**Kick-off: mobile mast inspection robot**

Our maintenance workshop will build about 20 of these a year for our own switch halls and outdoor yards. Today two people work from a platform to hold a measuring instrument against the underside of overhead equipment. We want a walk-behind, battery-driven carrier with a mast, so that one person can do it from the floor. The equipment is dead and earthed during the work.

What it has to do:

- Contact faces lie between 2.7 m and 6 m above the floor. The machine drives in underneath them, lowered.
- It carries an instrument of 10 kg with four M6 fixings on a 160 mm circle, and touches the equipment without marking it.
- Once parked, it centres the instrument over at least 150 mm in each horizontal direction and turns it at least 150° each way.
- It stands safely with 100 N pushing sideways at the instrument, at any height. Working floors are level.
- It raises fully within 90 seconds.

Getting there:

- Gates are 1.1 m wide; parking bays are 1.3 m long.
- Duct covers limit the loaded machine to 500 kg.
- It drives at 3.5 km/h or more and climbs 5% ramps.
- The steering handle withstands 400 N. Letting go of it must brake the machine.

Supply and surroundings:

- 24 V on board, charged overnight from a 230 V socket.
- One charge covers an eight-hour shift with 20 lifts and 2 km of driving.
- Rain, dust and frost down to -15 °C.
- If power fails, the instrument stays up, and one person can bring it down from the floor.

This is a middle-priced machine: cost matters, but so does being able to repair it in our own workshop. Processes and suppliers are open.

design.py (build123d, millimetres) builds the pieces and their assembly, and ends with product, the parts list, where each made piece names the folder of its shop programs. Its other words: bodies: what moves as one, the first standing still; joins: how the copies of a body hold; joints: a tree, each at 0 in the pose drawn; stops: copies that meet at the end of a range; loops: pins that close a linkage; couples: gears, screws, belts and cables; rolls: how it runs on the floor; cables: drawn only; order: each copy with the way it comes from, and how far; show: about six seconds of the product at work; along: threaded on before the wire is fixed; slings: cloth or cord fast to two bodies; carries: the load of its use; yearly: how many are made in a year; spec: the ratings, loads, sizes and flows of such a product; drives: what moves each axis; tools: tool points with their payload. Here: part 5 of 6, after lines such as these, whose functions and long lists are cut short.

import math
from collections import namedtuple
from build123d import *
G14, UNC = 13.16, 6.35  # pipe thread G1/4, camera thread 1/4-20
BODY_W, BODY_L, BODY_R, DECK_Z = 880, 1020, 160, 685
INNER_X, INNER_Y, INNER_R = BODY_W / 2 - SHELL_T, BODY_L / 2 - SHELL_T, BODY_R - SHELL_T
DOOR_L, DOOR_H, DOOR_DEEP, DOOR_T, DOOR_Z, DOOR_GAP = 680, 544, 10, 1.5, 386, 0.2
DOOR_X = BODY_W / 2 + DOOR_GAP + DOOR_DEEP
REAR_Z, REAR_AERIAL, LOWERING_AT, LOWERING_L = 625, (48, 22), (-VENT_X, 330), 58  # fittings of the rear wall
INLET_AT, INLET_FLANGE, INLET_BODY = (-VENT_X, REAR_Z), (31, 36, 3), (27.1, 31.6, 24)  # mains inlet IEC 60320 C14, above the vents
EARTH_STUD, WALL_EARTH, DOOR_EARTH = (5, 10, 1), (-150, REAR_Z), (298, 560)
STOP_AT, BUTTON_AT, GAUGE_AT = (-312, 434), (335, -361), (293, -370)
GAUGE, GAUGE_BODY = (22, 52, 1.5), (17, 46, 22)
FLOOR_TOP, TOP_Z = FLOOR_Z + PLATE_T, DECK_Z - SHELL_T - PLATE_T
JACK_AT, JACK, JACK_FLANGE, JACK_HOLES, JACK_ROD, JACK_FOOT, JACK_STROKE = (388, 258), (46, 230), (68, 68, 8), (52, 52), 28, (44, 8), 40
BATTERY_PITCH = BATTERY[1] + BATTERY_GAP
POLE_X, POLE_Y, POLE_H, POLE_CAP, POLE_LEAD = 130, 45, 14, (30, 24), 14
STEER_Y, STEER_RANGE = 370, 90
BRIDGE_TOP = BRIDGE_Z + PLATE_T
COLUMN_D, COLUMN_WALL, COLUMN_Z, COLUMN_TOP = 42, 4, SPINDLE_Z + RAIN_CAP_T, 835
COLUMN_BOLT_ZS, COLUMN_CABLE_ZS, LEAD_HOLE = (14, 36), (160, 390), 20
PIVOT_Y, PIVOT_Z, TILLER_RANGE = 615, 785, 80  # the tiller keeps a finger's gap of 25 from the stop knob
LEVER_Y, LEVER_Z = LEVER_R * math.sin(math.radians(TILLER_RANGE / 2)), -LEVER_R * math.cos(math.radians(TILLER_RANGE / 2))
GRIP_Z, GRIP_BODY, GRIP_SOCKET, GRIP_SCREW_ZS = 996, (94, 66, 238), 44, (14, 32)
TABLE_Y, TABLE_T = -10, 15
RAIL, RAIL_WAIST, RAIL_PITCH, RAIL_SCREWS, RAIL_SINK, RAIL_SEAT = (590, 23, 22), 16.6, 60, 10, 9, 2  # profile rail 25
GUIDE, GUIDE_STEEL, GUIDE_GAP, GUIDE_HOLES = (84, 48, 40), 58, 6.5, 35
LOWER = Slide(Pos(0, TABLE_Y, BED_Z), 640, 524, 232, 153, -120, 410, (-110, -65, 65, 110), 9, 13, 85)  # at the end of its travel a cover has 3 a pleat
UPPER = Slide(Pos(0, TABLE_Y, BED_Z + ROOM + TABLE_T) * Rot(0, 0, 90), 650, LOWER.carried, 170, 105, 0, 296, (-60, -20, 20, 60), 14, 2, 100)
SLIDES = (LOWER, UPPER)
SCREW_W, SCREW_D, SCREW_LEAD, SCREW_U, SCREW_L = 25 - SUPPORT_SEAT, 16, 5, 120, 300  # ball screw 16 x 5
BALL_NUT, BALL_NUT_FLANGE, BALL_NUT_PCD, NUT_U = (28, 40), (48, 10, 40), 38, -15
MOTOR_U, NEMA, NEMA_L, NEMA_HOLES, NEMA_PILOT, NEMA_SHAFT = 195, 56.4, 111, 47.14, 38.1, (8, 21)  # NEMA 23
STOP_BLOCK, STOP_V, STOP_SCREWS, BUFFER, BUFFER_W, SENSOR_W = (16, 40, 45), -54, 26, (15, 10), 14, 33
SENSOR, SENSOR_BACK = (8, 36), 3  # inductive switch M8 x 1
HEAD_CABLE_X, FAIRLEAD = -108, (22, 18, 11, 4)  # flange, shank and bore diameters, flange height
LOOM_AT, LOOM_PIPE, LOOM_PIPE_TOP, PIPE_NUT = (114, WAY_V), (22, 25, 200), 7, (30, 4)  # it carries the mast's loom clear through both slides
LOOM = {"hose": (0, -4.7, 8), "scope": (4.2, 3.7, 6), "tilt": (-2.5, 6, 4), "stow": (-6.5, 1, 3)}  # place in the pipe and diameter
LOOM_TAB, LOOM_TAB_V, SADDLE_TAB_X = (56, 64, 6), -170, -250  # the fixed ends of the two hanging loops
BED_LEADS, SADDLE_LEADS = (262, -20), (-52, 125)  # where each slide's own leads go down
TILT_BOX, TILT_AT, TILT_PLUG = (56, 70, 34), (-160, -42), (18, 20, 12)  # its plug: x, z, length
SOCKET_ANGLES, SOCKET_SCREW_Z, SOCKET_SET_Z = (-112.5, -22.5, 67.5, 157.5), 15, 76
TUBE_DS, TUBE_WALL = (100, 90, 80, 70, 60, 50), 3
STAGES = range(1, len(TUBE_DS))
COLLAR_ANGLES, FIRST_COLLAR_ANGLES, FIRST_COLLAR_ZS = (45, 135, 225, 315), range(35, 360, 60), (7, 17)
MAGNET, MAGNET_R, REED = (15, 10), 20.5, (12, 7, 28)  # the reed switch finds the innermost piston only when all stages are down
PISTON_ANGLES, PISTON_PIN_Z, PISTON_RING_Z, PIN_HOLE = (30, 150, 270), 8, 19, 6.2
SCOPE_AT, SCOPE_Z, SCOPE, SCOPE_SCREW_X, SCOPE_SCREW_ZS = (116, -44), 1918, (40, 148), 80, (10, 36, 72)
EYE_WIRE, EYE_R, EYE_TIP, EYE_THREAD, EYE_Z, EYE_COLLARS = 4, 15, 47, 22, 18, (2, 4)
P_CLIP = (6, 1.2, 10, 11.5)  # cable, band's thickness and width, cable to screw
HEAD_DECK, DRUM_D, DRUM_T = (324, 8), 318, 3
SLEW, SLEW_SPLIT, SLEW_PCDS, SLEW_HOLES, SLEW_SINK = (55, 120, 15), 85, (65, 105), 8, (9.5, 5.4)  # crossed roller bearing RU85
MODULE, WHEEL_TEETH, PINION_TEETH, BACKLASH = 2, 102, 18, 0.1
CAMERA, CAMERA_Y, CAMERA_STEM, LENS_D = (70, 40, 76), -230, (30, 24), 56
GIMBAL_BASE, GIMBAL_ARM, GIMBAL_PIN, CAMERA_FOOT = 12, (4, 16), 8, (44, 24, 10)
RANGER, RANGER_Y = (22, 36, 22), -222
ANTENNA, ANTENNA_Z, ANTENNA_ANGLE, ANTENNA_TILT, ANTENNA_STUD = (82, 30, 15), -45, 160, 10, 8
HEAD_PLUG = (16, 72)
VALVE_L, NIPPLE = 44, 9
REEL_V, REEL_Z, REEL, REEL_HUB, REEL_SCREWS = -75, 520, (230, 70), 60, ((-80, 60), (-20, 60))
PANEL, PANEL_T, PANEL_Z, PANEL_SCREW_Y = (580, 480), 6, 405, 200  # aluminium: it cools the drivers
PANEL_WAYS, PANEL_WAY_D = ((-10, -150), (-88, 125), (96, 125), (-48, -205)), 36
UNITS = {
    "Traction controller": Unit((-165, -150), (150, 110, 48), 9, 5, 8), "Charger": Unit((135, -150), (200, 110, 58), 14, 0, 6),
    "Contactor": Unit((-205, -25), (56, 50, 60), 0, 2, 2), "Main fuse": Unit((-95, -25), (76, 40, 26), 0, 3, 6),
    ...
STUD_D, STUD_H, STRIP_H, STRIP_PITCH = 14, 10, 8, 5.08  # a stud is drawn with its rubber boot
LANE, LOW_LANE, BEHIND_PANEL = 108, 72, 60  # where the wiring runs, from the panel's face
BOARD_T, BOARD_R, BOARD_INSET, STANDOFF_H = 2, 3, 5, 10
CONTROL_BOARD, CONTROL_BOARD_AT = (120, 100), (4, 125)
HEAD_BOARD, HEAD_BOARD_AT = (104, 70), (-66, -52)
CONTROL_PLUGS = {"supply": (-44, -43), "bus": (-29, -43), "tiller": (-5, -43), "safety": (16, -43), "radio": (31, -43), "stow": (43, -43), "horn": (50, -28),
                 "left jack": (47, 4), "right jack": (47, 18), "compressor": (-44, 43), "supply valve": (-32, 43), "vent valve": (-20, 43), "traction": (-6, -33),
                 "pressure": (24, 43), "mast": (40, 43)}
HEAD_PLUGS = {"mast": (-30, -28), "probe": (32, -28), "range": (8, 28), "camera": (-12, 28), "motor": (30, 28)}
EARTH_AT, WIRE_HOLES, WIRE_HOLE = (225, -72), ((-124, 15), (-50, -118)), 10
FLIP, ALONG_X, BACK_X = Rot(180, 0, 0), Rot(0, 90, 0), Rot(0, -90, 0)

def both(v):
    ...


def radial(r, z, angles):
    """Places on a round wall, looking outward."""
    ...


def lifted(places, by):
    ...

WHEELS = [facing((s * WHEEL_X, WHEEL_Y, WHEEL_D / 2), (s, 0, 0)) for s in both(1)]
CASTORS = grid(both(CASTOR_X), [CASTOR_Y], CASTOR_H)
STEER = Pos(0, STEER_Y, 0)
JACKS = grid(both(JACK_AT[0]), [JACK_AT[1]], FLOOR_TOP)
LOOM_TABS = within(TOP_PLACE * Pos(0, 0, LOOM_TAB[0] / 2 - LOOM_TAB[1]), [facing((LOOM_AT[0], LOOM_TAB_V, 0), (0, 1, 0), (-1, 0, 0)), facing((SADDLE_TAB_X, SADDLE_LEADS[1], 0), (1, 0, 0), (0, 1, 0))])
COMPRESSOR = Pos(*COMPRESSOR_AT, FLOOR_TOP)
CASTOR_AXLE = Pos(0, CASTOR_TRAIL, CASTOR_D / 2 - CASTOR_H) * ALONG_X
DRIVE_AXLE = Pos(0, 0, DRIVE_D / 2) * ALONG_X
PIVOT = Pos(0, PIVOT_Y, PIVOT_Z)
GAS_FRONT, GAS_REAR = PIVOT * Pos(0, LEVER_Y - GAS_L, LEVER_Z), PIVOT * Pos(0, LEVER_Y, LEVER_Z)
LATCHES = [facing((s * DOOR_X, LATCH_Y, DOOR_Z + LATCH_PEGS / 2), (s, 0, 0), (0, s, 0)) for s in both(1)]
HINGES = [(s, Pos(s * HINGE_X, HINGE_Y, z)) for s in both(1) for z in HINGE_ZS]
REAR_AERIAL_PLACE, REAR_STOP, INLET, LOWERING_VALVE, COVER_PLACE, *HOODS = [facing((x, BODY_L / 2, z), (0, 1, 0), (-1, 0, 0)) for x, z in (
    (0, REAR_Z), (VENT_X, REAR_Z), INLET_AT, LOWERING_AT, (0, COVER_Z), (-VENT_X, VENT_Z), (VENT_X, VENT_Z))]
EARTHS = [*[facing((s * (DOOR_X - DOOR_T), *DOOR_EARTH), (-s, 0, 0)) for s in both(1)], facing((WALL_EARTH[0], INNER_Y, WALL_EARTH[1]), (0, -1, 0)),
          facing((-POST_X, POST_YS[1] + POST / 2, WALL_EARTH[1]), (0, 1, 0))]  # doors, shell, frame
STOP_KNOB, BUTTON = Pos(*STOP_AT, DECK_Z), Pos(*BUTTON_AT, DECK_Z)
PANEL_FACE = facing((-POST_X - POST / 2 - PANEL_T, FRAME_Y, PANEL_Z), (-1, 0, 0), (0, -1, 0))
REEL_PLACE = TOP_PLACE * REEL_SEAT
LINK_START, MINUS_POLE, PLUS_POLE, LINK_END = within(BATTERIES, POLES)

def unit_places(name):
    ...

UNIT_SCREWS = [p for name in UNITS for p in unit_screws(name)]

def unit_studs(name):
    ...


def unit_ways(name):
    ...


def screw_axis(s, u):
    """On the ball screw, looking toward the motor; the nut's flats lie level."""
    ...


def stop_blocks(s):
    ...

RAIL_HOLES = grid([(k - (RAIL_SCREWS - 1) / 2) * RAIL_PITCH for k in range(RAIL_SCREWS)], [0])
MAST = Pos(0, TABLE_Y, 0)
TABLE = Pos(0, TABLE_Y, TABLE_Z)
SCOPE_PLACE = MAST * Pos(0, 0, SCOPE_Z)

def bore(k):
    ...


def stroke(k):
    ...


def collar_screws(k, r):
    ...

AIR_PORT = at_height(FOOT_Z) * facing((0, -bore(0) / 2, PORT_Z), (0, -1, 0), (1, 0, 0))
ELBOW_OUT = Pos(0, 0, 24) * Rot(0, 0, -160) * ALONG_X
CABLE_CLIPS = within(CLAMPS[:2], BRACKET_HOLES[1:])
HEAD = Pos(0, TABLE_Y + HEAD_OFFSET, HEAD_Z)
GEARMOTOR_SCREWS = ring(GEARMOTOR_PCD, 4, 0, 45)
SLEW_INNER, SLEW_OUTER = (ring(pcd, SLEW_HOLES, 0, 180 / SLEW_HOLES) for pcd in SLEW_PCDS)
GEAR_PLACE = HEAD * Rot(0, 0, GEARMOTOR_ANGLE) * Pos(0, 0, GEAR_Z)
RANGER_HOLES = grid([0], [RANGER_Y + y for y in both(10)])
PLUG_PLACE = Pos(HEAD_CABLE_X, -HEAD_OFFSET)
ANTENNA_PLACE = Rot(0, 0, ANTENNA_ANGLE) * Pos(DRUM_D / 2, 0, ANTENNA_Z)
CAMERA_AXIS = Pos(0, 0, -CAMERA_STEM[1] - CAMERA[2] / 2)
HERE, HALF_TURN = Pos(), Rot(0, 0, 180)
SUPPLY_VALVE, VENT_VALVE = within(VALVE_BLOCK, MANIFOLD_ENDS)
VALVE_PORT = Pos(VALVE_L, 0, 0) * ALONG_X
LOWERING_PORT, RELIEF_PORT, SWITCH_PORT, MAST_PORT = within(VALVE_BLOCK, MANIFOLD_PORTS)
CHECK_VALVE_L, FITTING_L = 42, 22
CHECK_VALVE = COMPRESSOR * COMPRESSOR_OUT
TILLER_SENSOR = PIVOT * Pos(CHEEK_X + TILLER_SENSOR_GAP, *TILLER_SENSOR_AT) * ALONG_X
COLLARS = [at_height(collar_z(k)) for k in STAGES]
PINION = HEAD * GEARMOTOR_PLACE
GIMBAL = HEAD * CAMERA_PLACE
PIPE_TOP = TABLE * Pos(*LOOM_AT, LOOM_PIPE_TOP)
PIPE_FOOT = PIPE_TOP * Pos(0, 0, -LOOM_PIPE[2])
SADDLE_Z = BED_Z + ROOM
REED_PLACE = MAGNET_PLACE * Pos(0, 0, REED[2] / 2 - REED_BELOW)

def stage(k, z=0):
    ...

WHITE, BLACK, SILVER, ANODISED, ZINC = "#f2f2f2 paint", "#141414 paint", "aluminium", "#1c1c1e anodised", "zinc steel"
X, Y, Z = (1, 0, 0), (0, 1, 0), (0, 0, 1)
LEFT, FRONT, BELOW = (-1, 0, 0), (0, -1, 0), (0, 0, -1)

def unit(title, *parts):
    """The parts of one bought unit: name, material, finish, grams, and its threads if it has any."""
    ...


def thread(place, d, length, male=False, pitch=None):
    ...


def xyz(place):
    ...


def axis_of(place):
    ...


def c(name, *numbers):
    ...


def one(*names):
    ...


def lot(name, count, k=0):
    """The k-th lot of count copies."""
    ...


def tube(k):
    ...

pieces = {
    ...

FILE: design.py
    **unit("two-axis tilt sensor 24 V, RS-485", ("Tilt sensor", "aluminium", "#aec8ea paint", 180)),
    **unit("upward alignment camera 12 V 4 W with weather hood", ("Scope", "aluminium", BLACK, 420), ("Scope rings", "aluminium", SILVER, 30), ("Scope lid", "ABS", "#cfcacd plastic", 20)),
    **unit("sealed crossed roller bearing RU85 UU, 55 x 120 x 15, static 29.5 kN", ("Slewing ring outer", "bearing steel", "ground steel", 630),
           ("Slewing ring inner", "bearing steel", "ground steel", 370, *[thread(p, 5, SLEW[2]) for p in lifted(SLEW_INNER, SLEW[2])])),
    **unit("planetary gear motor 42 mm, 24 V, 30 rpm, 2.7 N m, IP65 with shaft seal, brake and multi-turn absolute encoder", ("Head motor", "steel", "steel", 620, *[thread(p, 4, 8) for p in GEARMOTOR_SCREWS]),
           ("Head motor brake", "steel", "#3c1a22 paint", 110), ("Head encoder", "aluminium", SILVER, 40), ("Head motor shaft", "steel", "ground steel", 20)),
    **unit("sponge edge ring 372, for a 2 mm lip", ("Soft rim", "foam", "#ececee plastic", 160)),
    **unit("spring-rod touch switch M12 x 1, 24 V, folds over through 90 degrees", ("Probe", "stainless steel", "#4a4c58 paint", 45, thread(HERE, 12, 16, True, 1))),
    **unit("pan-tilt camera 12 V 8 W on a gimbal with two servo motors and slip rings, wireless 5.8 GHz, IP66", ("Gimbal base", "aluminium", "#2b2b2e paint", 40, thread(HERE, UNC, GIMBAL_BASE - 1)),
           ("Gimbal yoke", "aluminium", "#dcdcde paint", 70), ("Camera", "aluminium", "#dcdcde paint", 260), ("Camera lens", "glass", "#16161c plastic", 50), ("Camera foot", "ABS", "black plastic", 12)),
    **unit("laser range sensor 24 V, 10 m", ("Range sensor", "ABS", "white plastic", 45, *[thread(p * FLIP, 3, 7) for p in RANGER_HOLES])),
    **unit("paddle antenna 5.8 GHz, stud M6", ("Antenna", "ABS", "#a8a8a0 plastic", 35, thread(ALONG_X, 6, ANTENNA_STUD, True))),
    **unit("circular plug with cord grip, and socket, 12 poles, M12 x 1 bush", ("Head plug", "brass", "#1c181c plastic", 60, thread(Pos(0, 0, HEAD_DECK[1] + 8), 12, HEAD_DECK[1] + 8, True, 1))),
}

SIDES, LEVELS = ("left", "right"), ("lower", "upper")


def bed_parts(k):
    """What stands on the bed of slide k."""
    counts = {"Rail": 2, "Rail screw": 2 * RAIL_SCREWS, "Fixed support": 1, "Floating support": 1, "Support screw": 6, "Motor bracket": 1, "Motor bracket screw": 2, "Slide motor": 1,
              "Motor screw": 4, "Stop block": 2, "Stop block screw": 4, "Buffer": 2, "Limit switch": 2, "Switch nut": 2, "End block": 4, "End block screw": 8, "End plate screw": 4, "Outer clip": 6}
    return [n for name, count in counts.items() for n in lot(name, count, k)] + lot(f"{LEVELS[k].title()} end plate", 2) + lot(f"{LEVELS[k].title()} bellows", 2)


def carried_parts(k):
    """What slide k moves, with the plate that it carries."""
    counts = {"Guide block": 4, "Guide screw": 16, "Riser screw": 8, "Ball nut": 1, "Ball nut screw": 4, "Nut housing": 1, "Nut housing screw": 4, "Bellows frame screw": 6, "Inner clip": 6}
    return [n for name, count in counts.items() for n in lot(name, count, k)] + lot(f"{LEVELS[k].title()} riser", 2) + lot(f"{LEVELS[k].title()} bellows frame", 2) + one(CARRIED[k])


def screws_of_collar(k):
    counts = [len(collar_screws(n, 0)) for n in range(1, k + 1)]
    return c("Collar screw", *range(sum(counts[:-1]) + 1, sum(counts) + 1))


def collar_parts(k):
    eye = [f"{n}-{EYE_COLLARS.index(k) + 1}" for n in ("Cable eye", "Eye nut")] if k in EYE_COLLARS else []
    return one(f"Collar {k}", f"Guide bush {k}", f"Wiper {k}") + screws_of_collar(k) + c("Mast key", k) + eye


def stage_parts(k):
    return one(*[f"{n} {k}" for n in ("Tube", "Piston", "Piston seal", "Guide band", "Piston O-ring", "Stop sleeve")]) + lot("Piston screw", 3, k - 1)


CARRIED = ("Saddle", "Mast table")
COVER_NUTS = c("Rivet nut", 7, 8, 9, 10)
HEAD_MOTOR = one("Head motor", "Head motor brake", "Head encoder")
HEAD_FIXED = (one("Top ring", "Top plug", "Top O-ring", "Head deck", "Lower band", "Upper band", "Pedestal", "Slewing ring outer", "Camera arm", "Sensor arm", "Gimbal base", "Stow magnet", "Cable stop",
                  "Camera screw", "Range sensor", "Antenna", "Antenna nut", "Head plug", "Head board") + HEAD_MOTOR + lot("Top ring screw", 4) + lot("Head screw", 6) + lot("Slewing ring screw", SLEW_HOLES)
              + lot("Head motor screw", 4) + lot("Arm screw", 2) + lot("Arm nut", 2) + lot("Head grommet", 2) + lot("Range sensor screw", 2) + c("Sensor nut", 2) + lot("Board standoff", 4, 1) + lot("Board screw", 4, 1))
MAST_FIXED = (one("Fairlead", "Fairlead ring", "Loom grommet", "Tilt sensor", "Foot plate", "Foot socket", "Base plug", "Base O-ring", "Air elbow", "Elbow collet", "Outer tube", "Mast band", "Mast plate",
                  "Scope bracket", "Scope", "Scope rings", "Scope lid", "Loom pipe", "Pipe bush", "Stow switch") + lot("Pipe nut", 2) + lot("Tilt sensor screw", 2) + lot("Gusset", 4) + lot("Foot screw", 8) + lot("Socket screw", 4) + lot("Plumbing screw", 4)
              + lot("Clamp block", 3) + lot("Clamp cap", 3) + lot("Mast plate screw", 8) + lot("Clamp screw", 8) + lot("Scope bracket screw", 2) + lot("Scope screw", 3)
              + lot("Scope nut", 3) + lot("Cable clip", 2) + lot("Cable clip screw", 2))
TILLER_HEAD_PARTS = one("Tiller head", "Belly pad", "Horn key", "Tiller keys") + lot("Throttle wing", 2)
bodies = {
    "chassis": one("Floor plate"),
    "steering": one("Drive case", "Steering spindle", "Spindle nut", "Rain cap", "Steering column", "Column plug", "Tiller yoke", "Yoke web", "Tiller pin", "Tiller clip", "Yoke dowel", "Tiller switch")
    + lot("Drive screw", 6) + lot("Steering bearing cone", 2) + lot("Column bolt", 2) + lot("Column nut", 2) + lot("Yoke spacer", 2) + lot("Cable bush", 2) + c("Switch nut", 5)
    + one("Tyre guard") + lot("Guard screw with thread lock", 2),
    "drive wheel": one("Drive hub", "Drive tyre"),
    "tiller": one("Tiller stem", "Lever dowel") + TILLER_HEAD_PARTS + lot("Tiller cheek", 2) + lot("Tiller bush", 2) + lot("Lever spacer", 2) + lot("Tiller head screw", 2) + lot("Rivet nut", 2),
    "gas tube": one("Gas spring tube"), "gas rod": one("Gas spring rod"),
    "saddle": carried_parts(0) + bed_parts(1) + lot("Saddle trim", 2) + one("Saddle grommet", "Slide pointer") + lot("Pointer screw", 2),
    "mast foot": carried_parts(1) + MAST_FIXED + collar_parts(1),
    **{f"stage {k}": stage_parts(k) + (collar_parts(k + 1) if k < STAGES[-1] else HEAD_FIXED) for k in STAGES},
    "disc": one("Slewing ring inner", "Head gear", "Disc", "Drain pipe", "Soft rim", "Probe", "Sensor nut") + lot("Gear screw", SLEW_HOLES) + lot("Disc pillar", 8) + lot("Disc screw", 4),
    "pinion": one("Head motor shaft", "Head pinion", "Pinion screw"),
    "gimbal": one("Gimbal yoke"), "camera": one("Camera", "Camera lens", "Camera foot"),
}
for k, side in enumerate(SIDES):
    bodies[f"{side} wheel"] = c("Wheel centre", k + 1) + c("Wheel tyre", k + 1)
    bodies[f"{side} castor"], bodies[f"{side} castor wheel"] = c("Castor fork", k + 1), c("Castor wheel", k + 1)
    bodies[f"{side} door"] = c("Door", k + 1) + lot("Hinge socket half", 2, k) + [f"{n}-{k + 1}" for n in ("Latch body", "Latch nut", "Door seal", "Door peg", "Earth stud", "Earth nut")]
    bodies[f"{side} jack"] = c("Jack ram", k + 1)
    bodies[f"{side} latch"] = c("Latch handle", k + 1) + c("Latch tongue", k + 1) + c("Tongue screw", k + 1)
    bodies[f"{LEVELS[k]} screw"] = [f"{n}-{k + 1}" for n in ("Ball screw", "Fixed bearing", "Floating bearing", "Coupling", "Slide rotor")]


def joined(how, first, others):
    return [[first, other, how] for other in others]


joins = [
    # MIG fillet welds on the frame, the yoke and the tiller; TIG on the shell, the mast foot and the drum
    *joined("weld", "Floor plate-1", lot("Skirt", 2) + lot("Sill tab", 4) + lot("Post", 4) + lot("Wheel cheek", 4) + lot("Castor arch", 2) + lot("Bridge cheek", 2)),
    ["Skirt-1", "Skirt-2", "weld"], *joined("weld", "Top plate-1", lot("Post", 4) + lot("Loom tab", 2)),
    *[[f"Mudguard-{k + 1}", cheek, "weld"] for k in (0, 1) for cheek in lot("Wheel cheek", 2, k)],
    *joined("weld", "Steering bridge-1", lot("Bridge cheek", 2) + lot("Steering stop", 2)),
    ["Steering column-1", "Tiller yoke-1", "weld"], *joined("weld", "Yoke web-1", one("Steering column", "Tiller yoke")), *joined("weld", "Tiller stem-1", lot("Tiller cheek", 2)),
    *joined("weld", "Front wall-1", one("Rear wall", "Deck", "Hatch frame")), ["Rear wall-1", "Deck-1", "weld"], *joined("weld", "Rear wall-1", lot("Hinge pin half", 4) + lot("Vent hood", 2)),
    *joined("weld", "Door-1", lot("Hinge socket half", 2) + c("Door peg", 1)), *joined("weld", "Door-2", lot("Hinge socket half", 2, 1) + c("Door peg", 2)),
    *[[piece, f"Earth stud-{n}", "weld"] for n, piece in enumerate(lot("Door", 2) + one("Rear wall") + c("Post", 2), 1)], *[[f"Door-{n}", f"Door seal-{n}", "glue"] for n in (1, 2)],
    *joined("crimp", "Tiller stem-1", lot("Rivet nut", 2)), *[[f"Post-{n}", nut, "crimp"] for n in (1, 2) for nut in lot("Rivet nut", 2, n)],
    *joined("crimp", "Rear wall-1", COVER_NUTS), *joined("press", "Charging socket-1", one("Inlet cap", "Inlet boot")),
    *joined("weld", "Foot plate-1", one("Foot socket") + lot("Gusset", 4)), *joined("weld", "Foot socket-1", lot("Gusset", 4)),
    *joined("weld", "Head deck-1", one("Lower band", "Upper band")), ["Disc-1", "Drain pipe-1", "weld"],
    *joined("press", "Steering housing-1", lot("Steering bearing cup", 2) + one("Steering seal")), ["Steering spindle-1", "Rain cap-1", "press"],
    *joined("press", "Steering column-1", one("Column plug") + lot("Cable bush", 2)), ["Tiller yoke-1", "Yoke dowel-1", "press"], *joined("press", "Lever dowel-1", lot("Tiller cheek", 2)),
    *[[f"Tiller cheek-{n}", f"Tiller bush-{n}", "press"] for n in (1, 2)], ["Tiller pin-1", "Tiller clip-1", "snap"], ["Deck-1", "Battery gauge-1", "snap"],
    ["Rear wall-1", "Charging socket-1", "snap"], ["Fairlead-1", "Fairlead ring-1", "snap"], ["Lower bed-1", "Bed trim-1", "glue"], *joined("glue", "Saddle-1", lot("Saddle trim", 2)),
    *joined("press", "Loom pipe-1", one("Loom grommet", "Pipe bush")), ["Piston 5-1", "Stow magnet-1", "glue"],
    *[[f"Ball screw-{n}", f"{name}-{n}", "press"] for n in (1, 2) for name in ("Fixed bearing", "Floating bearing")],
    *[[f"Coupling-{n}", f"{name}-{n}", "clamp"] for n in (1, 2) for name in ("Ball screw", "Slide rotor")],
    *[[f"Outer clip-{6 * k + 3 * e + n}", f"{level.title()} {name}-{e + 1}", "clamp"] for k, level in enumerate(LEVELS) for e in (0, 1) for n in (1, 2, 3) for name in ("end plate", "bellows")],
    # each inner clip also holds its cover's flange, which is listed with the other body
    *[[f"Inner clip-{6 * k + 3 * e + n}", f"{level.title()} bellows frame-{e + 1}", "clamp"] for k, level in enumerate(LEVELS) for e in (0, 1) for n in (1, 2, 3)],
    *joined("press", "Head deck-1", lot("Head grommet", 2)), ["Mast table-1", "Fairlead-1", "press"], *joined("glue", "Outer tube-1", one("Foot socket", "Mast band", "Stow switch")), ["Disc-1", "Soft rim-1", "glue"],
    *joined("clamp", "Outer tube-1", lot("Clamp block", 3) + lot("Clamp cap", 3)),
    *[[f"Collar {k}-1", f"Guide bush {k}-1", "snap"] for k in STAGES], *[[tube(k), f"Stop sleeve {k}-1", "clamp"] for k in STAGES],
]


def joint(name, kind, on, moves, place, axis, span=None, **more):
    return {"name": name, "type": kind, "on": on, "moves": moves, "at": xyz(place), "axis": axis, **({"range": span} if span else {}), **more}


joints = [
    joint("steering", "hinge", "chassis", "steering", STEER * Pos(0, 0, BRIDGE_TOP), Z, both(STEER_RANGE), holds_by="hand"),
    joint("traction", "hinge", "steering", "drive wheel", STEER * DRIVE_AXLE, X),
    joint("tiller", "hinge", "steering", "tiller", PIVOT, LEFT, (0, TILLER_RANGE), holds_by="hand"),
    joint("gas spring swing", "hinge", "steering", "gas tube", GAS_FRONT, X),
    joint("gas spring", "slide", "gas tube", "gas rod", GAS_REAR, Y, (-2 * LEVER_Y, 0)),
    *[joint(f"mast {k}", "slide", f"stage {k - 1}" if k > 1 else "mast foot", f"stage {k}", stage(k), Z, (0, stroke(k))) for k in STAGES],
    joint("head", "hinge", "stage 5", "disc", GEAR_PLACE, Z, both(180)),
    joint("head motor", "hinge", "stage 5", "pinion", PINION, Z),
    joint("camera pan", "hinge", "stage 5", "gimbal", GIMBAL, Z, both(170)),
    joint("camera tilt", "hinge", "gimbal", "camera", GIMBAL * CAMERA_AXIS, X, (-60, 90)),
]
stops = [
    *[{"joint": "steering", "at": s * STEER_RANGE, "between": ["Drive case-1", f"Steering stop-{n}"]} for n, s in enumerate(both(1), 1)],
    {"joint": "tiller", "at": 0, "between": ["Tiller stem-1", "Tiller yoke-1"]}, {"joint": "tiller", "at": TILLER_RANGE, "between": ["Tiller cheek-1", "Tiller yoke-1"]},
    *[{"joint": f"mast {k}", "at": stroke(k), "between": [f"Stop sleeve {k}-1", f"Collar {k}-1"]} for k in STAGES],
    *[{"joint": f"mast {k}", "at": 0, "between": [f"Collar {k + 1}-1" if k < STAGES[-1] else "Top ring-1", f"Guide bush {k}-1"]} for k in STAGES],
]
couples = [{"follows": "head motor", "drive": "head", "ratio": -WHEEL_TEETH / PINION_TEETH, "between": ["Head pinion-1", "Head gear-1"]}]
for k, (side, s, level, slide) in enumerate(zip(SIDES, both(1), LEVELS, SLIDES)):
    bed, carried, way, n = ("chassis", "saddle")[k], ("saddle", "mast foot")[k], (X, Y)[k], k + 1
    joints += [
        joint(f"{side} wheel", "hinge", "chassis", f"{side} wheel", WHEELS[k], X),
        joint(f"{side} castor", "hinge", "chassis", f"{side} castor", CASTORS[k], Z),
        joint(f"{side} castor wheel", "hinge", f"{side} castor", f"{side} castor wheel", CASTORS[k] * CASTOR_AXLE, X),
        joint(f"{side} jack", "slide", "chassis", f"{side} jack", JACKS[k], BELOW, (0, JACK_STROKE)),
        joint(f"{side} door", "hinge", "chassis", f"{side} door", HINGES[2 * k][1], (0, 0, s), (0, 180), after={f"{side} latch": 90}, lifts_off=True),
        joint(f"{side} latch", "hinge", f"{side} door", f"{side} latch", LATCHES[k], X, (0, 90), holds_by=[f"Latch body-{n}", f"Latch handle-{n}"]),
    ]
    joints[5 + 2 * k:5 + 2 * k] = [
        joint(f"{level} slide", "slide", bed, carried, slide.frame * screw_axis(slide, NUT_U), way, both(slide.travel)),
        joint(f"{level} screw", "hinge", bed, f"{level} screw", slide.frame * screw_axis(slide, SCREW_U), way),
    ]
    stops += [{"joint": f"{level} slide", "at": at, "between": [f"Nut housing-{n}", buffer]} for at, buffer in zip(both(slide.travel), lot("Buffer", 2, k))]
    stops += [{"joint": f"{side} door", "at": at, "between": [f"Door-{n}", "Rear wall-1"]} for at in (0, 180)]
    couples.append({"follows": f"{level} screw", "drive": f"{level} slide", "ratio": -360 / SCREW_LEAD, "between": [f"Ball screw-{n}", f"Ball nut-{n}"], "unit": True})


# Air: filter, compressor, check valve, supply valve, manifold, hose, elbow, the base plug's choke, and up through the open pistons; out by the vent valve and its throttle.
# One relief valve guards the compressor against the shut supply valve, the other the mast. Without power, the button valve in the rear wall lowers the mast.
FREE_AIR, LIFT_BARS = 40e6 / 60, (0.5, 0.55, 0.6, 0.7, 0.9)


def piston_area(k):
    return math.pi * bore(k - 1) ** 2 / 4


def thrust(k, megapascals):
    """Air on the piston of stage k, less a tenth for its seal."""
    return round(0.9 * megapascals * piston_area(k))


drives = [
    {"joint": "traction", "by": ["Drive case-1", "Drive hub-1"], "rated": 55, "peak": 110, "speed": 600, "brake": True},
    *[{"joint": f"{level} slide", "by": [f"Slide motor-{k}", f"Slide rotor-{k}"], "rated": 900, "peak": 1300, "speed": 40, "brake": True} for k, level in enumerate(LEVELS, 1)],
    # the five stages share one air supply and can't be set singly: the widest rises first and sinks last; listed as five drives
    *[{"joint": f"mast {k}", "by": [tube(k - 1), f"Piston {k}-1"], "rated": thrust(k, 0.15), "peak": thrust(k, 0.2), "speed": round(FREE_AIR / (1 + bar) / piston_area(k))}
      for k, bar in zip(STAGES, LIFT_BARS)],
    {"joint": "head", "by": ["Head motor-1", "Head motor shaft-1"], "rated": 14, "peak": 18, "speed": 30, "brake": True},  # the peak is the head board's current limit
    *[{"joint": f"camera {name}", "by": one(*parts), "rated": 0.2, "peak": 0.4, "speed": 60} for name, parts in (("pan", ("Gimbal base", "Gimbal yoke")), ("tilt", ("Gimbal yoke", "Camera")))],
    *[{"joint": f"{side} jack", "by": [f"Jack case-{k}", f"Jack ram-{k}"], "rated": 2500, "peak": 2500, "speed": 6, "brake": True} for k, side in enumerate(SIDES, 1)],
]


def step(copies, way=None, travel=60, **more):
    copies = [copies] if isinstance(copies, str) else copies
    return {"put": copies, **({"from": way, "travel": travel} if way else {}), **more}


def times(way, length):
    return [round(length * v, 3) for v in way]


def group(name, *steps):
    return {"group": name, "steps": list(steps)}


def each(copies, places, travel=40):
    """One step a copy, each along its own axis."""
    return [step(n, axis_of(p), travel) for n, p in zip(copies, places)]


def paired(name, ways, travel=60, count=1, first=0):
    return [step(lot(name, count, first + k), way, travel) for k, way in enumerate(ways)]


PARKED_U = 240  # the carriages wait here while the middle rail screws go in


def slide_steps(k):
    level, n, out, back = LEVELS[k].title(), k + 1, (X, Y)[k], (LEFT, FRONT)[k]
    steps = [step(c("Rail", r) + lot("Guide block", 2, r - 1), Z) for r in (2 * k + 1, 2 * k + 2)]
    screws, holes = lot("Rail screw", 2 * RAIL_SCREWS, k), 2 * RAIL_HOLES
    parked = {name: times(way, PARKED_U - SLIDES[k].guide_u) for name, way in zip(lot("Guide block", 4, k), (back, out) * 2)}
    return steps + [
        step([s for s, p in zip(screws, holes) if abs(p.position.X) > PARKED_U - GUIDE[0] / 2], Z),
        step([s for s, p in zip(screws, holes) if abs(p.position.X) < PARKED_U - GUIDE[0] / 2], Z, aside=parked),
        group(f"{level} screw", step(c("Ball screw", n) + c("Ball nut", n)), step(c("Nut housing", n), back, 220), step(lot("Ball nut screw", 4, k), out, 30),
              step(c("Fixed support", n) + c("Fixed bearing", n), out), step(c("Floating support", n) + c("Floating bearing", n), back), step(c("Coupling", n), out)),
        step(f"@{level} screw", Z, 80), step(lot("Support screw", 6, k), Z),
        group(f"{level} motor", step(c("Motor bracket", n)), step(c("Slide motor", n) + c("Slide rotor", n), out), step(lot("Motor screw", 4, k), out, 30)),
        step(f"@{level} motor", path=[times(out, 14), times(Z, 80)]), step(lot("Motor bracket screw", 2, k), Z, 70),
        *[s for e, (inward, outward) in enumerate(((out, back), (back, out))) for s in (
            group(f"{level} stop {e + 1}", step(c("Stop block", 2 * k + e + 1)), step(c("Buffer", 2 * k + e + 1), inward, 20), step(c("Limit switch", 2 * k + e + 1), outward, 40),
                  step(c("Switch nut", 2 * k + e + 1), outward, 20)),
            step(f"@{level} stop {e + 1}", Z))],
        step(lot("Stop block screw", 4, k), Z), step(lot("End block", 4, k), Z), step(lot("End block screw", 8, k), Z),
        step(lot(f"{level} riser", 2), Z), step(lot("Guide screw", 16, k), Z),
        step(f"@{CARRIED[k].lower()}", Z, 220), step(lot("Riser screw", 8, k) + lot("Nut housing screw", 4, k), Z),
        *paired(f"{level} bellows frame", (Z, Z), 90), *paired("Bellows frame screw", (back, out), 15, 3, 2 * k),
        step(lot(f"{level} bellows", 2), Z, 90), *paired(f"{level} end plate", (Z, Z), 100), *paired("End plate screw", (back, out), 16, 2, 2 * k),
        step(lot("Outer clip", 6, k) + lot("Inner clip", 6, k), Z, 15),
    ]

def stage_steps(k):
    return [
        group(f"stage {k}", step(one(f"Piston {k}")), *[step("Stow magnet-1", Y, 15)] * (k == STAGES[-1]),
              step(one(f"Piston seal {k}"), BELOW, 20), step(one(f"Guide band {k}"), in_place="opened"), step(one(f"Piston O-ring {k}"), Z, 20),
              step(tube(k), Z), *each(lot("Piston screw", 3, k - 1), radial(0, 0, PISTON_ANGLES), 15), step(one(f"Stop sleeve {k}"), Z, 1200)),
        step(f"@stage {k}", Z, 1250), step(c("Mast key", k), Y, 15),
        group(f"collar {k}", step(one(f"Collar {k}")), step(one(f"Guide bush {k}"), Z, 30), step(one(f"Wiper {k}"), Z, 10)), step(f"@collar {k}", Z, 120),
        *each(screws_of_collar(k), collar_screws(k, 0), 25),
    ]


OVER_SKIRT = [times(Z, 150), times(X, 800)]
# Screws and set screws that have no lock nut go in with medium thread locker, G1/4 threads with sealant.
# Frame, shell, tiller, foot and drum are welded and coated before anything is fitted to them; the order leaves the coating out
order = [
    step("Floor plate-1"), step(lot("Wheel cheek", 4) + lot("Castor arch", 2) + lot("Bridge cheek", 2) + lot("Post", 4) + lot("Sill tab", 4), Z), *paired("Skirt", (FRONT, Y), 520),
    group("bridge", step("Steering bridge-1"), step(lot("Steering stop", 2), Z)), step("@bridge", Z), step("Top plate-1", Z), step(lot("Loom tab", 2), BELOW), step(lot("Mudguard", 2), Z, 130),
    step("Earth stud-4", Y, 15), step("Earth nut-4", Y, 15), step(c("Rivet nut", 3, 4, 5, 6), LEFT, 15),
    *[s for k, (inward, outward) in enumerate(((X, LEFT), (LEFT, X)), 1) for s in (
        group(f"wheel {k}", step([f"Wheel {n}-{k}" for n in ("bearing", "centre", "tyre")]), *paired("Axle shim", (outward, inward), 10, 1, 2 * k - 2)),
        step(f"@wheel {k}", BELOW, 170), step(c("Wheel axle", k), inward, 115), *[step(c(n, k), path=[times(outward, 27), times(Z, 140)]) for n in ("Axle washer", "Axle nut")],
        step([f"Castor {n}-{k}" for n in ("plate", "fork", "wheel")], BELOW, 160))],
    step(lot("Castor screw", 8), BELOW, 170),
    group("housing", step("Steering housing-1"), step(one("Steering bearing cup", "Steering bearing cone"), BELOW), step("Steering seal-1", BELOW, 20),
          step(c("Steering bearing cup", 2) + c("Steering bearing cone", 2), Z)), step("@housing", Z), step(lot("Housing screw", 6), Z),
    group("drive", step(one("Drive case", "Drive hub", "Drive tyre")), step("Steering spindle-1", Z), step(lot("Drive screw", 6), Z),
          step("Tyre guard-1", FRONT), step(lot("Guard screw with thread lock", 2), FRONT, 15)),
    step("@drive", BELOW, 460), step("Spindle nut-1", Z, 80), step("Rain cap-1", Z, 90),
    *[step(n, path=OVER_SKIRT) for n in lot("Ballast plate", 2) + lot("Tray runner", 2) + ["Battery tray-1", "Battery stop-2"]], step(lot("Ballast screw", 2), path=OVER_SKIRT),
    step(lot("Battery", 2), X, 700), step("Battery stop-1", path=OVER_SKIRT), step(lot("Ballast screw", 2, 1), path=OVER_SKIRT), step(lot("Pole terminal", 3) + one("Pole fuse"), Z, 15),
    step(lot("Battery rod", 2), Z, 100), step("Battery bar-1", path=OVER_SKIRT), step(lot("Battery nut", 2), path=OVER_SKIRT),
    group("compressor", step(one("Compressor") + lot("Compressor foot", 4)), step("Intake filter-1", Y, 15), step("Check valve-1", LEFT, 15), step("Relief valve-2", Z, 15)),
    step("@compressor", path=[times(Z, 120), times(FRONT, 300)]), *[step(n, path=[times(Z, 230), times(FRONT, 300)]) for n in lot("Compressor screw", 4)],
    group("valves", step("Manifold-1"), *paired("Solenoid valve", (X, LEFT), 15), *paired("Hose fitting", (X, Z, Z), 15), step("Exhaust throttle-1", LEFT, 15), step(one("Relief valve", "Pressure switch"), Z, 15)),
    step("@valves", Z, 100), step(lot("Manifold screw", 2), Z, 70), step("Cable reel-1", path=[times(Y, 100), times(X, 700)]), step(lot("Reel screw", 2), BELOW, 20),
    step("Panel grommet-5", Y, 15), step("Panel grommet-6", X, 15),
    group("panel", step("Panel-1"), step(lot("Panel grommet", 4), LEFT, 15), step(one(*UNITS) + c("Slide driver", 2), LEFT), step(lot("Unit screw", len(UNIT_SCREWS)) + one("Earth screw"), LEFT, 20),
          step(lot("Board standoff", 4), LEFT, 15), step("Control board-1", LEFT), step(lot("Board screw", 4), LEFT, 15)),
    step("@panel", LEFT, 200), step(lot("Panel screw", 4), LEFT, 25), *[step(c("Jack case", k) + c("Jack ram", k), Z) for k in (1, 2)], step(lot("Jack screw", 8), Z),
    group("shell", step("Front wall-1"), step("Hatch frame-1", Y), step("Rear wall-1", Y), step("Deck-1", Z), step("Earth stud-3", FRONT, 15), step("Earth nut-3", FRONT, 15),
          *paired("Hinge pin half", (LEFT, X), 30, 2), step(lot("Vent hood", 2), Y), step(COVER_NUTS, Y, 15),
          step("Column grommet-1", Z, 15), step("Stop rosette-1", Z), step(one("Stop knob", "Key switch", "Battery gauge"), Z), step("Charging socket-1", Y),
          step(lot("Panel nut", 2), BELOW), step("Inlet boot-1", FRONT), step(["Inlet cap-1", "Stop rosette-2"], Y), step(["Stop knob-2", "Link antenna-1", "Lowering valve-1"], Y),
          step(c("Panel nut", 3, 4, 5), FRONT),
          *[s for k, (outward, inward) in enumerate(((LEFT, X), (X, LEFT)), 1) for s in (
              group(f"door {k}", step(c("Door", k)), step(lot("Hinge socket half", 2, k - 1), Y, 15), *[step(c(n, k), inward, 15) for n in ("Door peg", "Earth stud", "Earth nut", "Door seal")]),
              step(f"@door {k}", path=[times(Z, 25), times(outward, 100)], turn={"at": xyz(HINGES[2 * k - 1][1]), "axis": Z, "angle": 90 * outward[0]}),
              step(c("Latch body", k) + c("Latch handle", k), outward),
              *[step(c(n, k), path=[times(inward, 40), times(BELOW, 400)]) for n in ("Latch nut", "Latch tongue", "Tongue screw")])]),
    step("@shell", Z, 620), *[step(lot("Sill screw", 2, k), way, 20, aside=dict.fromkeys(bodies[f"{side} door"] + bodies[f"{side} latch"], times(way, 100))) for k, (side, way) in enumerate(zip(SIDES, (LEFT, X)))],
    step("Hatch-1", FRONT), step(lot("Hatch screw", 4), FRONT, 15),
    group("tiller", step("Tiller stem-1"), step(lot("Tiller cheek", 2), BELOW), step(lot("Rivet nut", 2), Y, 15), *paired("Tiller bush", (LEFT, X), 15), step(one("Gas spring tube", "Gas spring rod"), BELOW),
          step(lot("Lever spacer", 2), BELOW), step("Lever dowel-1", X, 70), step(TILLER_HEAD_PARTS, Z), step(lot("Tiller head screw", 2), Y, 25)),
    group("yoke", step("Tiller yoke-1"), step("Yoke web-1", BELOW, 20), step("Steering column-1", BELOW, 110), step("Column plug-1", Z, 20), step("Cable bush-2", Y, 15), step("@tiller", Y, 300), step(lot("Yoke spacer", 2), path=[times(Y, 8), times(BELOW, 60)]), step("Yoke dowel-1", X, 90),
          step("Tiller pin-1", LEFT, 90), step("Tiller clip-1", Z, 15), step("Tiller switch-1", X, 15), step("Switch nut-5", X, 35)),
    step("@yoke", Z, 300), step(lot("Column bolt", 2), Y, 200), step(lot("Column nut", 2), path=[times(FRONT, 16), times(X, 60), times(Y, 220)]),
    step("Service cover-1", Y), step(lot("Cover screw", 4), Y, 20),
    step("Cable bush-1", path=[times(FRONT, 15), times(X, 96), times(Y, 151), times(BELOW, 600)]),
    step(lot("Table shim", 4), Z), step("Lower bed-1", Z), step(lot("Table screw", 4), Z), step(one("Bed trim", "Bed grommet"), Z),
    group("saddle", step("Saddle-1"), step(lot("Saddle trim", 2) + one("Saddle grommet"), Z), step("Slide pointer-1", BELOW, 15), step(lot("Pointer screw", 2), BELOW, 15)), *slide_steps(0),
    group("mast table", step("Mast table-1"), step("Fairlead-1", Z), step("Fairlead ring-1", BELOW, 10),
          group("pipe", step("Loom pipe-1"), step("Pipe nut-2", Z), step("Pipe bush-1", BELOW, 15)), step("@pipe", BELOW), step("Pipe nut-1", Z), step("Loom grommet-1", Z)), *slide_steps(1),
    step("Tilt sensor-1", Z), step(lot("Tilt sensor screw", 2), Z),
    group("foot", step("Foot plate-1"), step("Foot socket-1", Z), step(lot("Gusset", 4), Z, 100)), step("@foot", Z), step(lot("Foot screw", 8), Z),
    group("outer tube", step("Base plug-1"), step("Base O-ring-1", Z, 20), step("Outer tube-1", Z, 80), step("Mast band-1", Z, 320)), step("@outer tube", Z, 110),
    *each(lot("Socket screw", 4) + lot("Plumbing screw", 4), radial(0, 0, 2 * SOCKET_ANGLES), 22), step(one("Air elbow", "Elbow collet"), FRONT, 25),
    *[s for k in STAGES for s in stage_steps(k)],
    *[s for n in (1, 2) for s in (group(f"eye {n}", step(c("Cable eye", n)), step(c("Eye nut", n), X, 25)), step(f"@eye {n}", LEFT, 30))],
    step("Stow switch-1", Y, 15), step(lot("Clamp block", 3), FRONT), step(lot("Clamp cap", 3), Y), step("Mast plate-1", FRONT), step(lot("Mast plate screw", 8) + lot("Clamp screw", 8), FRONT, 80),
    step("Scope bracket-1", X), step(lot("Scope bracket screw", 2), X, 15), step(one("Scope", "Scope rings", "Scope lid"), FRONT, 80), step(lot("Scope screw", 3), FRONT, 18),
    step(lot("Scope nut", 3), Y, 10), step(lot("Cable clip", 2), X, 15), step(lot("Cable clip screw", 2), X, 15),
    step("Top ring-1", Z, 30), group("top plug", step("Top plug-1"), step("Top O-ring-1", BELOW, 15)), step("@top plug", Z),
    *each(lot("Top ring screw", 4), radial(0, 0, COLLAR_ANGLES), 28),
    group("drum", step("Head deck-1"), step("Lower band-1", BELOW), step("Upper band-1", Z),
          step(HEAD_MOTOR + one("Head motor shaft"), BELOW, 100), step(lot("Head motor screw", 4), Z), step("Head pinion-1", Z),
          step("Pinion screw-1", path=[times(axis_of(PINION * ALONG_X), 20), times(Z, 60)]),
          step("Camera arm-1", BELOW), step("Sensor arm-1", Z), step(lot("Arm screw", 2), Z), step(lot("Arm nut", 2), BELOW, 20), step(one("Gimbal base", "Gimbal yoke") + bodies["camera"], BELOW), step("Camera screw-1", Z, 15),
          step("Range sensor-1", Z), step(lot("Range sensor screw", 2), BELOW, 10), step("Antenna-1", axis_of(ANTENNA_PLACE * ALONG_X), 15),
          step("Antenna nut-1", axis_of(ANTENNA_PLACE * BACK_X), 10), step(lot("Head grommet", 2), Z, 15), step("Head plug-1", BELOW), step("Sensor nut-2", Z, 15),
          step(lot("Board standoff", 4, 1), BELOW, 15), step("Head board-1", BELOW), step(lot("Board screw", 4, 1), BELOW, 15)),
    step("Cable stop-1", LEFT), step("@drum", Z, 180), step(lot("Head screw", 6), Z), step("Pedestal-1", Z), step(one("Slewing ring inner", "Slewing ring outer"), Z), step(lot("Slewing ring screw", SLEW_HOLES), Z),
    step("Head gear-1", Z), step(lot("Gear screw", SLEW_HOLES) + lot("Disc pillar", 4), Z),
    group("disc", step("Disc-1"), step("Drain pipe-1", BELOW), step("Soft rim-1", Z), step("Probe-1", Z, 25), step("Sensor nut-1", BELOW, 20)), step("@disc", Z, 150),
    step(lot("Disc pillar", 4, 1), Z), step(lot("Disc screw", 4), Z, 20),
]


def cable(d, finish, *legs):
    """Straight runs joined by bends of 3.4 diameters; each leg is a body and its points."""
    points = [(body, p.position if isinstance(p, Location) else Vector(p)) for body, *ps in legs for p in ps]
    ways = [(b - a).normalized() for (_, a), (_, b) in zip(points, points[1:])]
    marks = [(*points[0], ways[0])]
    for (body, p), a, b in zip(points[1:], ways, ways[1:]):
        reach = 3.4 * d * math.tan(math.radians(a.get_angle(b)) / 2)
        marks += [(body, p - a * reach, a), (body, p + b * reach, b)] if reach > 1 else [(body, p, b)]
    marks.append((*points[-1], ways[-1]))
    return {"d": d, "finish": finish, "through": [[body, [round(v, 1) for v in p], [round(v, 3) for v in way]] for body, p, way in marks]}


def at(frame, *points):
    return [frame * Pos(*p) for p in points]


def rise(place, height):
    """From a terminal on the panel straight out to the lane at that height."""
    x, y, z = place.position
    return at(PANEL_FACE, (x, y, z), (x, y, height))


def stud(name, k, height=LANE):
    return rise(unit_places(name)[0] * unit_studs(name)[k] * Pos(0, 0, STUD_H), height)


def pin(name, k, height=LANE, copy=0):
    return rise(unit_places(name)[copy] * unit_ways(name)[k], height)


def plug(name, height=LOW_LANE):
    return rise(Pos(*CONTROL_BOARD_AT, STANDOFF_H + BOARD_T) * Pos(*CONTROL_PLUGS[name]), height)


def head_plug(name, drop):
    place = HEAD * Pos(*HEAD_BOARD_AT, -STANDOFF_H) * FLIP * Pos(*HEAD_PLUGS[name])
    return at(place, (0, 0, drop), (0, 0, BOARD_T))


def grommet(k, du, dv, height=LOW_LANE):
    """From the lane through a panel grommet into the battery room."""
    u, v = PANEL_WAYS[k]
    return at(PANEL_FACE, (u + du, v + dv, height), (u + du, v + dv, -BEHIND_PANEL))


def link(d, finish, start, end):
    return cable(d, finish, ("chassis", *start, *end[::-1]))


def round_the_end(sign, v, height=LOW_LANE):
    return at(PANEL_FACE, (sign * (PANEL[0] / 2 + 45), v, height))


def pole(place, way, reach):
    """Out of the side of a pole's cap."""
    return [place.position + Vector(0, 0, POLE_LEAD) + Vector(way) * v for v in (POLE_CAP[0] / 2, reach)]


def loom(name, finish, start, end):
    """Through the tab under the top plate, in a loop that takes up both slides' travel, and up the pipe to the mast table."""
    x, y, d = LOOM[name]
    tab, low = MAST * Pos(LOOM_AT[0] + x, LOOM_TAB_V, LOOM_TABS[0].position.Z - y), LOOP_Z - y
    return cable(d, finish, ("chassis", *start, *at(tab, (0, -60, 0), (0, 40 - y, 0)), MAST * Pos(LOOM_AT[0] + x, LOOM_TAB_V + 40 - y, low)),
                 ("mast foot", MAST * Pos(LOOM_AT[0] + x, LOOM_AT[1] + y, low), PIPE_FOOT * Pos(x, y), *at(PIPE_TOP, (x, y, 0), (x, y, end[0])), *end[1:]))


def to_loom(v, z):
    """From behind the panel, round the front of the reel."""
    return at(MAST, (-240, v, z), (40, v, z))


def bed_lead(d, start, dx, dv, end):
    """Along the rear of the cable way and up through the lower bed."""
    x, v, z = BED_LEADS[0] + dx, BED_LEADS[1] + dv, TOP_Z - 30 + dv
    return cable(d, DARK, ("chassis", *start, *at(MAST, (-230, 200 + dx, z), (x, 200 + dx, z), (x, v, z), (x, v, end[-1].position.Z)), *end[::-1]))


def saddle_lead(d, start, dx, dv, end):
    """Through the other tab, in a loop that takes up the lower slide's travel, and up through the saddle."""
    x, v, z, low = SADDLE_LEADS[0] + dx, SADDLE_LEADS[1] + dv, LOOM_TABS[1].position.Z - dx, LOOP_Z - dx
    return cable(d, DARK, ("chassis", *start, *at(MAST, (SADDLE_TAB_X - 32, v, z - 60), (SADDLE_TAB_X - 32, v, z), (SADDLE_TAB_X + 40 - dx, v, z), (SADDLE_TAB_X + 40 - dx, v, low))),
                 ("saddle", *at(MAST, (x, v, low), (x, v, SADDLE_Z), (x, v, end[-1].position.Z)), *end[::-1]))


def drive_lead(d, start, k):
    """Under the panel, behind the batteries and in a hanging loop to the wheel motor; k counts the leads that lie side by side."""
    x, y, under = 91 - 9 * k, 174 + 9 * k, start[-1].position
    return cable(d, DARK, ("chassis", *start, (under.X, under.Y, 125), (-240, under.Y, 125), (-240, y, 300), (200, y, 300), (200, y, 95), (x, y, 95), (x, y, 178)),
                 ("steering", *at(STEER, (x, -105, 178), (x, -24, 178))))


def jack_lead(k, dy, z):
    return at(JACKS[k], (0, dy, JACK[1]), (0, dy, z - FLOOR_TOP))


def earth(k, reach):
    return at(EARTHS[k], (0, 0, EARTH_STUD[1]), (0, 0, reach))


def clipped(k, along):
    return CABLE_CLIPS[k] * Pos(-along, P_CLIP[3], P_CLIP[0] / 2 + P_CLIP[1])


def switch_lead(s, end):
    return at(s.frame * stop_blocks(s)[end], (SENSOR_BACK - BUFFER[1] + SENSOR[1], 0, SENSOR_W), (SENSOR_BACK - BUFFER[1] + SENSOR[1] + 32, 0, SENSOR_W))


def motor_lead(s, reach):
    return at(s.frame, (MOTOR_U + 30, s.screw_v + NEMA / 2, SCREW_W), (MOTOR_U + 30, s.screw_v + NEMA / 2 + reach, SCREW_W))


def valve_lead(place):
    return at(place, (VALVE_L / 2, 25, 46), (VALVE_L / 2, 25, 200))


RED, DARK, GREY, HOSE, EARTH = "red rubber", "black rubber", "grey rubber", "#8e8e90 plastic", "#9ab520 rubber"
COLUMN = STEER * Pos(0, 0, COLUMN_Z)
LOOP_Z = 470
# Supply rails; a cable has as many cores as its job needs, the return included. The looms are laced with cable ties, and numbered sleeves mark the three coil leads at the control board; neither are drawn
#   230 V: fused inlet (T 4 A) to the charger; its earth goes to the shell's stud, from there to both doors and the frame, and with the charger's cord to the panel
#   24 V battery: two AGM 12 V 100 Ah in series, 16 mm2, 100 A fuse on the plus pole, isolator, strip fuse 80 A; the charger feeds it with 15 A through a blade fuse of 20 A
#   24 V drives: behind the contactor: traction controller (70 A peak); through the drive fuses, two slide drivers (5 A each), two jacks (3 A each) and the compressor relay (12 A)
#   24 V control: key switch, blade fuses 5 A: control board (2.5 A), safety relay, converter, battery gauge
#   24 V safe: the control board's supply through a contact of the safety relay: both valves, the compressor relay's coil, the travel interlock, the jack lock and,
#   through the reel's slip ring, the head board (1.5 A)
#   12 V: converter, 5 A: radio link and alignment camera; the head board makes its own 12 V and 5 V
# Drives and sensors
#   wheel motor: traction controller, three leads of 10 mm2; its brake and Hall sensors: a fourth cable; all hang in a loop for the steering
#   throttle, forward, reverse and belly switch: down the stem and the column, and across the control board straight to the traction controller, which backs away
#   from a pressed belly pad by itself; the horn key feeds the horn
#   travel interlock: the safe rail enables the traction controller through the stow switch, both jacks' contacts and the tiller switch, in series;
#   the control board switches the return as a second channel, and lets air in only when the jacks are down
#   jack lock: from behind the stow switch, the safe rail also feeds both jacks' retraction inputs, across the control board and through their leads
#   slide motors with brake and encoder, and their limit switches: one slide driver each, on the RS-485 bus; jacks: their own drivers, on the same bus
#   the operator works jacks, mast, slides, head and camera over the radio link, whose antenna is outside on the rear wall
#   compressor: its relay, switched by the control board; supply and vent valves, pressure switch: control board
#   tilt sensor: RS-485 bus; mast height: the reel's encoder, on the same bus
#   head motor with brake and encoder, probe, range sensor and camera: head board, fed by the cable that the reel pays out;
#   the camera drives its own gimbal, and reaches the radio link by the head's antenna
#   both stop knobs: two channels in series to the safety relay, which drops the contactor and the safe rail: all brakes close and the shut valves keep the mast's air in;
#   the charger's inhibit contact does the same while the cord is plugged in, and the key switch resets the relay
cables = [
    cable(10, RED, ("chassis", *pole(LINK_START, Y, BATTERY_PITCH + 2 * POLE_Y - POLE_CAP[0] / 2))),
    link(10, RED, stud("Isolator", 0, 90) + grommet(3, 0, 0, 90), pole(PLUS_POLE, LEFT, 126)),
    link(10, DARK, stud("Traction controller", 4) + grommet(0, 0, 0, LANE), pole(MINUS_POLE, LEFT, 126)),
    link(10, RED, stud("Isolator", 1, 90), stud("Main fuse", 1, 90)),
    link(10, RED, stud("Main fuse", 0), stud("Contactor", 1)), link(10, RED, stud("Contactor", 0), stud("Traction controller", 0)),
    *[drive_lead(8, stud("Traction controller", 3 - k), k) for k in range(3)], drive_lead(7, pin("Traction controller", 0, 96) + at(PANEL_FACE, (-206, -160, 96)), 3),
    link(8, DARK, pin("Charger", 5) + round_the_end(-1, -70, LANE), at(INLET, (0, -1.5, -INLET_BODY[2]), (0, -1.5, -120))),
    link(3, EARTH, pin("Charger", 4, 85), rise(Pos(*EARTH_AT, 4), 85)),
    link(3, EARTH, at(INLET, (0, 4, -INLET_BODY[2]), (0, 4, -76)), earth(2, 74)), link(3, EARTH, earth(2, 150), earth(3, 60)),
    *[cable(3, EARTH, ("chassis", *earth(2, 34), (WALL_EARTH[0], INNER_Y - 34, 560), (s * 300, 455, 560), (s * 385, 345, 560), (s * 385, DOOR_EARTH[0], 560), *[(s * x, DOOR_EARTH[0], 420) for x in (385, 415)]),
            (f"{side} door", *earth(k, DOOR_X - DOOR_T - 415)[::-1])) for k, (side, s) in enumerate(zip(SIDES, both(1)))],
    link(4, RED, pin("Charger", 0), pin("Main fuse", 5)), link(4, DARK, pin("Charger", 1, 90), stud("Traction controller", 4, 90)),
    link(5, GREY, pin("Main fuse", 0, LOW_LANE), plug("supply")), link(5, GREY, pin("Main fuse", 1), pin("Safety relay", 0)),
    link(5, GREY, pin("Main fuse", 2, 100), pin("Converter", 0, 100)), link(4, GREY, pin("Converter", 3, LOW_LANE), pin("Radio link", 5, LOW_LANE)),
    link(4, GREY, pin("Safety relay", 2), pin("Contactor", 0)), link(4, GREY, pin("Safety relay", 3), plug("safety", LANE)),
    link(6, DARK, stud("Traction controller", 4, 96), stud("Main fuse", 2, 96)), link(6, DARK, stud("Main fuse", 2, 84), stud("Drive fuses", 1, 84)),
    link(6, RED, stud("Contactor", 0), stud("Drive fuses", 0)), *[link(6, GREY, pin("Drive fuses", k, 84), pin("Slide driver", 0, 84, k)) for k in (0, 1)],
    link(4, GREY, pin("Charger", 2, 112), pin("Safety relay", 1, 112)), link(4, GREY, plug("horn"), pin("Horn", 0, LOW_LANE)),
    link(6, GREY, pin("Drive fuses", 5, 90), pin("Compressor relay", 0, 90)), link(4, GREY, plug("compressor"), pin("Compressor relay", 1, LOW_LANE)),
    link(4, GREY, plug("traction", 90), pin("Traction controller", 2, 90)), link(4, GREY, plug("radio"), pin("Radio link", 0, LOW_LANE)),
    link(4, GREY, plug("bus"), pin("Slide driver", 15, LOW_LANE)), link(4, GREY, pin("Slide driver", 14, LOW_LANE), pin("Slide driver", 15, LOW_LANE, 1)),
    link(5, DARK, pin("Safety relay", 5) + round_the_end(-1, 190, LANE), at(STOP_KNOB, (0, -3, -51), (0, -3, -90))),
    link(5, DARK, at(STOP_KNOB, (0, 3, -51), (0, 3, -100)), at(REAR_STOP, (0, 0, -51), (0, 0, -90), (40, -40, -90))),
    link(4, DARK, pin("Radio link", 4, 60) + at(PANEL_FACE, (140, 215, 60)) + round_the_end(-1, 215, 60), at(REAR_AERIAL_PLACE, (0, 0, -14), (0, 0, -60), (100, 20, -170))),
    link(5, GREY, pin("Drive fuses", 2, 78) + at(PANEL_FACE, (-150, 22, 78)), jack_lead(0, -8, 425)), link(4, GREY, plug("left jack", 64), jack_lead(0, 8, 534)),
    link(5, GREY, pin("Drive fuses", 3, 92) + round_the_end(-1, 96, 92), jack_lead(1, -8, 501) + [(300, 315, 501)]),
    link(4, GREY, plug("right jack", 56) + round_the_end(-1, 124, 56), jack_lead(1, 8, 529) + [(300, 315, 529)]),
    link(4, DARK, pin("Safety relay", 7) + round_the_end(1, 190, LANE), at(BUTTON, (0, 3, -32), (0, 3, -90))),
    link(5, DARK, pin("Main fuse", 4, 96) + round_the_end(1, 170, 96), at(BUTTON, (0, -3, -32), (0, -3, -110))),
    link(4, DARK, pin("Main fuse", 3, 102) + round_the_end(1, 178, 102), at(Pos(*GAUGE_AT, DECK_Z), (0, 0, -GAUGE_BODY[2]), (0, 0, -102))),
    link(7, DARK, pin("Compressor relay", 3, 100) + round_the_end(1, -100, 100), at(COMPRESSOR, (105, 0, 66), (135, 0, 66), (135, 0, 255))),
    link(4, DARK, plug("supply valve") + round_the_end(1, 196), valve_lead(SUPPLY_VALVE)), link(4, DARK, plug("vent valve") + round_the_end(1, 190), valve_lead(VENT_VALVE)),
    link(4, DARK, plug("pressure") + round_the_end(1, 184), at(SWITCH_PORT, (0, 0, 52), (0, 0, 190))),
    # tiller
    cable(7, DARK, ("chassis", *plug("tiller"), *grommet(1, -8, 6), (-170, 230, 470), (0, 270, 560)), ("steering", *at(COLUMN, (0, 9, COLUMN_CABLE_ZS[0]), (0, -9, COLUMN_CABLE_ZS[1]), (0, 60, COLUMN_CABLE_ZS[1]))),
          ("tiller", *at(PIVOT, (0, 10, 15), (0, 0, GRIP_Z - PIVOT_Z + GRIP_SOCKET + 30)))),
    cable(3, DARK, ("steering", *at(TILLER_SENSOR, (0, 0, SENSOR[1]), (0, 0, SENSOR[1] + 14)), *at(PIVOT, (84, -70, -53), (18, -110, -53), (18, -110, 11))),
          ("tiller", *at(PIVOT, (12, 10, 15), (9, 0, GRIP_Z - PIVOT_Z + GRIP_SOCKET + 30)))),
    # slides
    bed_lead(7, pin("Slide driver", 8, LOW_LANE) + grommet(1, 0, -8), -4, 0, motor_lead(LOWER, 30)),
    bed_lead(3, pin("Slide driver", 11, LOW_LANE) + grommet(1, 8, -8), 3, 4, switch_lead(LOWER, 1) + at(LOWER.frame, (165, -160, 47), (165, -70, 47), (240, -70, 47))),
    link(3, DARK, pin("Slide driver", 12, LOW_LANE) + grommet(1, 11, -3), switch_lead(LOWER, 0) + at(MAST, (-230, -150, 730), (-208, -46, 720), (-208, -46, 600))),
    saddle_lead(7, pin("Slide driver", 8, LOW_LANE, 1) + grommet(1, 1, 9), -2, 4, motor_lead(UPPER, 26)),
    saddle_lead(3, pin("Slide driver", 11, LOW_LANE, 1) + grommet(1, 9, 5), 4, -2, switch_lead(UPPER, 1) + at(UPPER.frame, (152, -30, 47), (152, 30, 47))),
    saddle_lead(3, pin("Slide driver", 12, LOW_LANE, 1) + grommet(1, 1, 0), -3, -5, switch_lead(UPPER, 0) + at(UPPER.frame, (-226, 70, 16), (100, 70, 16))),
    # mast
    cable(8, HOSE, ("chassis", *at(CHECK_VALVE, (0, 0, CHECK_VALVE_L - 12), (0, 0, CHECK_VALVE_L + 40)), (-27, -375, 200), (84, -375, 200), *at(SUPPLY_VALVE * VALVE_PORT, (0, 0, 64), (0, 0, FITTING_L - 12)))),
    cable(8, HOSE, ("chassis", *at(LOWERING_PORT, (0, 0, FITTING_L - 12), (0, 0, 90)), (-228, -300, 60), (-228, 250, 60), (-210, 290, 330), *at(LOWERING_VALVE, (0, 0, -110), (0, 0, 12 - LOWERING_L)))),
    loom("hose", HOSE, at(MAST_PORT, (0, 0, FITTING_L - 12), (0, 0, 400)),
         [60, *at(TABLE, (70, 112, 84), (-70, 112, 84), (-122, 50, 60), (-122, -30, 48), (-118, -118, 24), (-62, -120, 26)), *at(AIR_PORT * ELBOW_OUT, (0, 0, 40), (0, 0, 6))]),
    loom("tilt", DARK, pin("Slide driver", 14, LOW_LANE, 1) + grommet(2, -7, 8) + to_loom(-236, 640),
         [30, *at(TABLE, (100, 125, 20), (TILT_AT[0] + TILT_PLUG[0], 125, TILT_PLUG[1])), TABLE * Pos(*TILT_AT) * Pos(TILT_PLUG[0], TILT_BOX[1] / 2 + TILT_PLUG[2], TILT_PLUG[1])]),
    loom("stow", DARK, plug("stow") + grommet(2, 0, 11) + to_loom(-230, 646), [110, *at(REED_PLACE * Pos(0, (TUBE_DS[0] + REED[1]) / 2), (0, 4, -200), (0, 0, -80), (0, 0, -REED[2]))]),
    loom("scope", DARK, pin("Radio link", 2, LOW_LANE) + grommet(2, 5, 0) + to_loom(-242, 630),
         [100, *at(MAST, (66, -8, 1010), (58, -20, 1130)), clipped(0, -70), clipped(1, 50), MAST * Pos(100, -40, 1860), *at(SCOPE_PLACE * Pos(*SCOPE_AT), (0, 0, -25), (0, 0, 0))]),
    cable(2, DARK, ("mast foot", *at(SCOPE_PLACE * Pos(*SCOPE_AT), (32, 0, 122), (44, 0, 122), (44, 0, 80), (20, 0, 80)))),
    link(7, DARK, plug("mast") + grommet(2, -5, -5), [REEL_PLACE * Pos(0, REEL[1] / 2 + REEL_HUB, REEL_Z - TOP_Z)]),
    cable(7, DARK, ("chassis", MAST * Pos(HEAD_CABLE_X, REEL_V + REEL[0] / 2 - 15, REEL_Z)), ("mast foot", *at(TABLE, (HEAD_CABLE_X, 0, -TABLE_T - 5), (HEAD_CABLE_X, 0, 20))),
          *[(f"stage {k - 1}", COLLARS[k - 1] * Pos(HEAD_CABLE_X, 0, EYE_Z)) for k in EYE_COLLARS], ("stage 5", HEAD * PLUG_PLACE * Pos(0, 0, -HEAD_PLUG[1]))),
    # head
    cable(5, DARK, ("stage 5", *at(HEAD * PLUG_PLACE, (0, 0, HEAD_DECK[1] + 8), (0, 0, 38)), *at(HEAD * Pos(*WIRE_HOLES[0]), (0, 0, 38), (0, 0, -46)), *head_plug("mast", 36))),
    cable(5, DARK, ("stage 5", *at(HEAD, (0, RANGER_Y + RANGER[1] / 2, 24), (0, -135, 24)), *at(HEAD * Pos(*WIRE_HOLES[1]), (0, 0, 24), (0, 0, -42)), *head_plug("range", 32))),
    cable(5, DARK, ("stage 5", *at(GIMBAL * Pos(0, 0, -GIMBAL_BASE / 2), (0, CAMERA_STEM[0] / 2), (0, 85)), *head_plug("camera", 50))),
    cable(3, DARK, ("stage 5", *at(HEAD * ANTENNA_PLACE, (-ANTENNA_STUD, 0, 0), (-30, 0, 0)), HEAD * Pos(-100, -100, -59), *at(GIMBAL * Rot(0, 0, 38), (0, 60, -GIMBAL_BASE / 2), (0, CAMERA_STEM[0] / 2, -GIMBAL_BASE / 2)))),
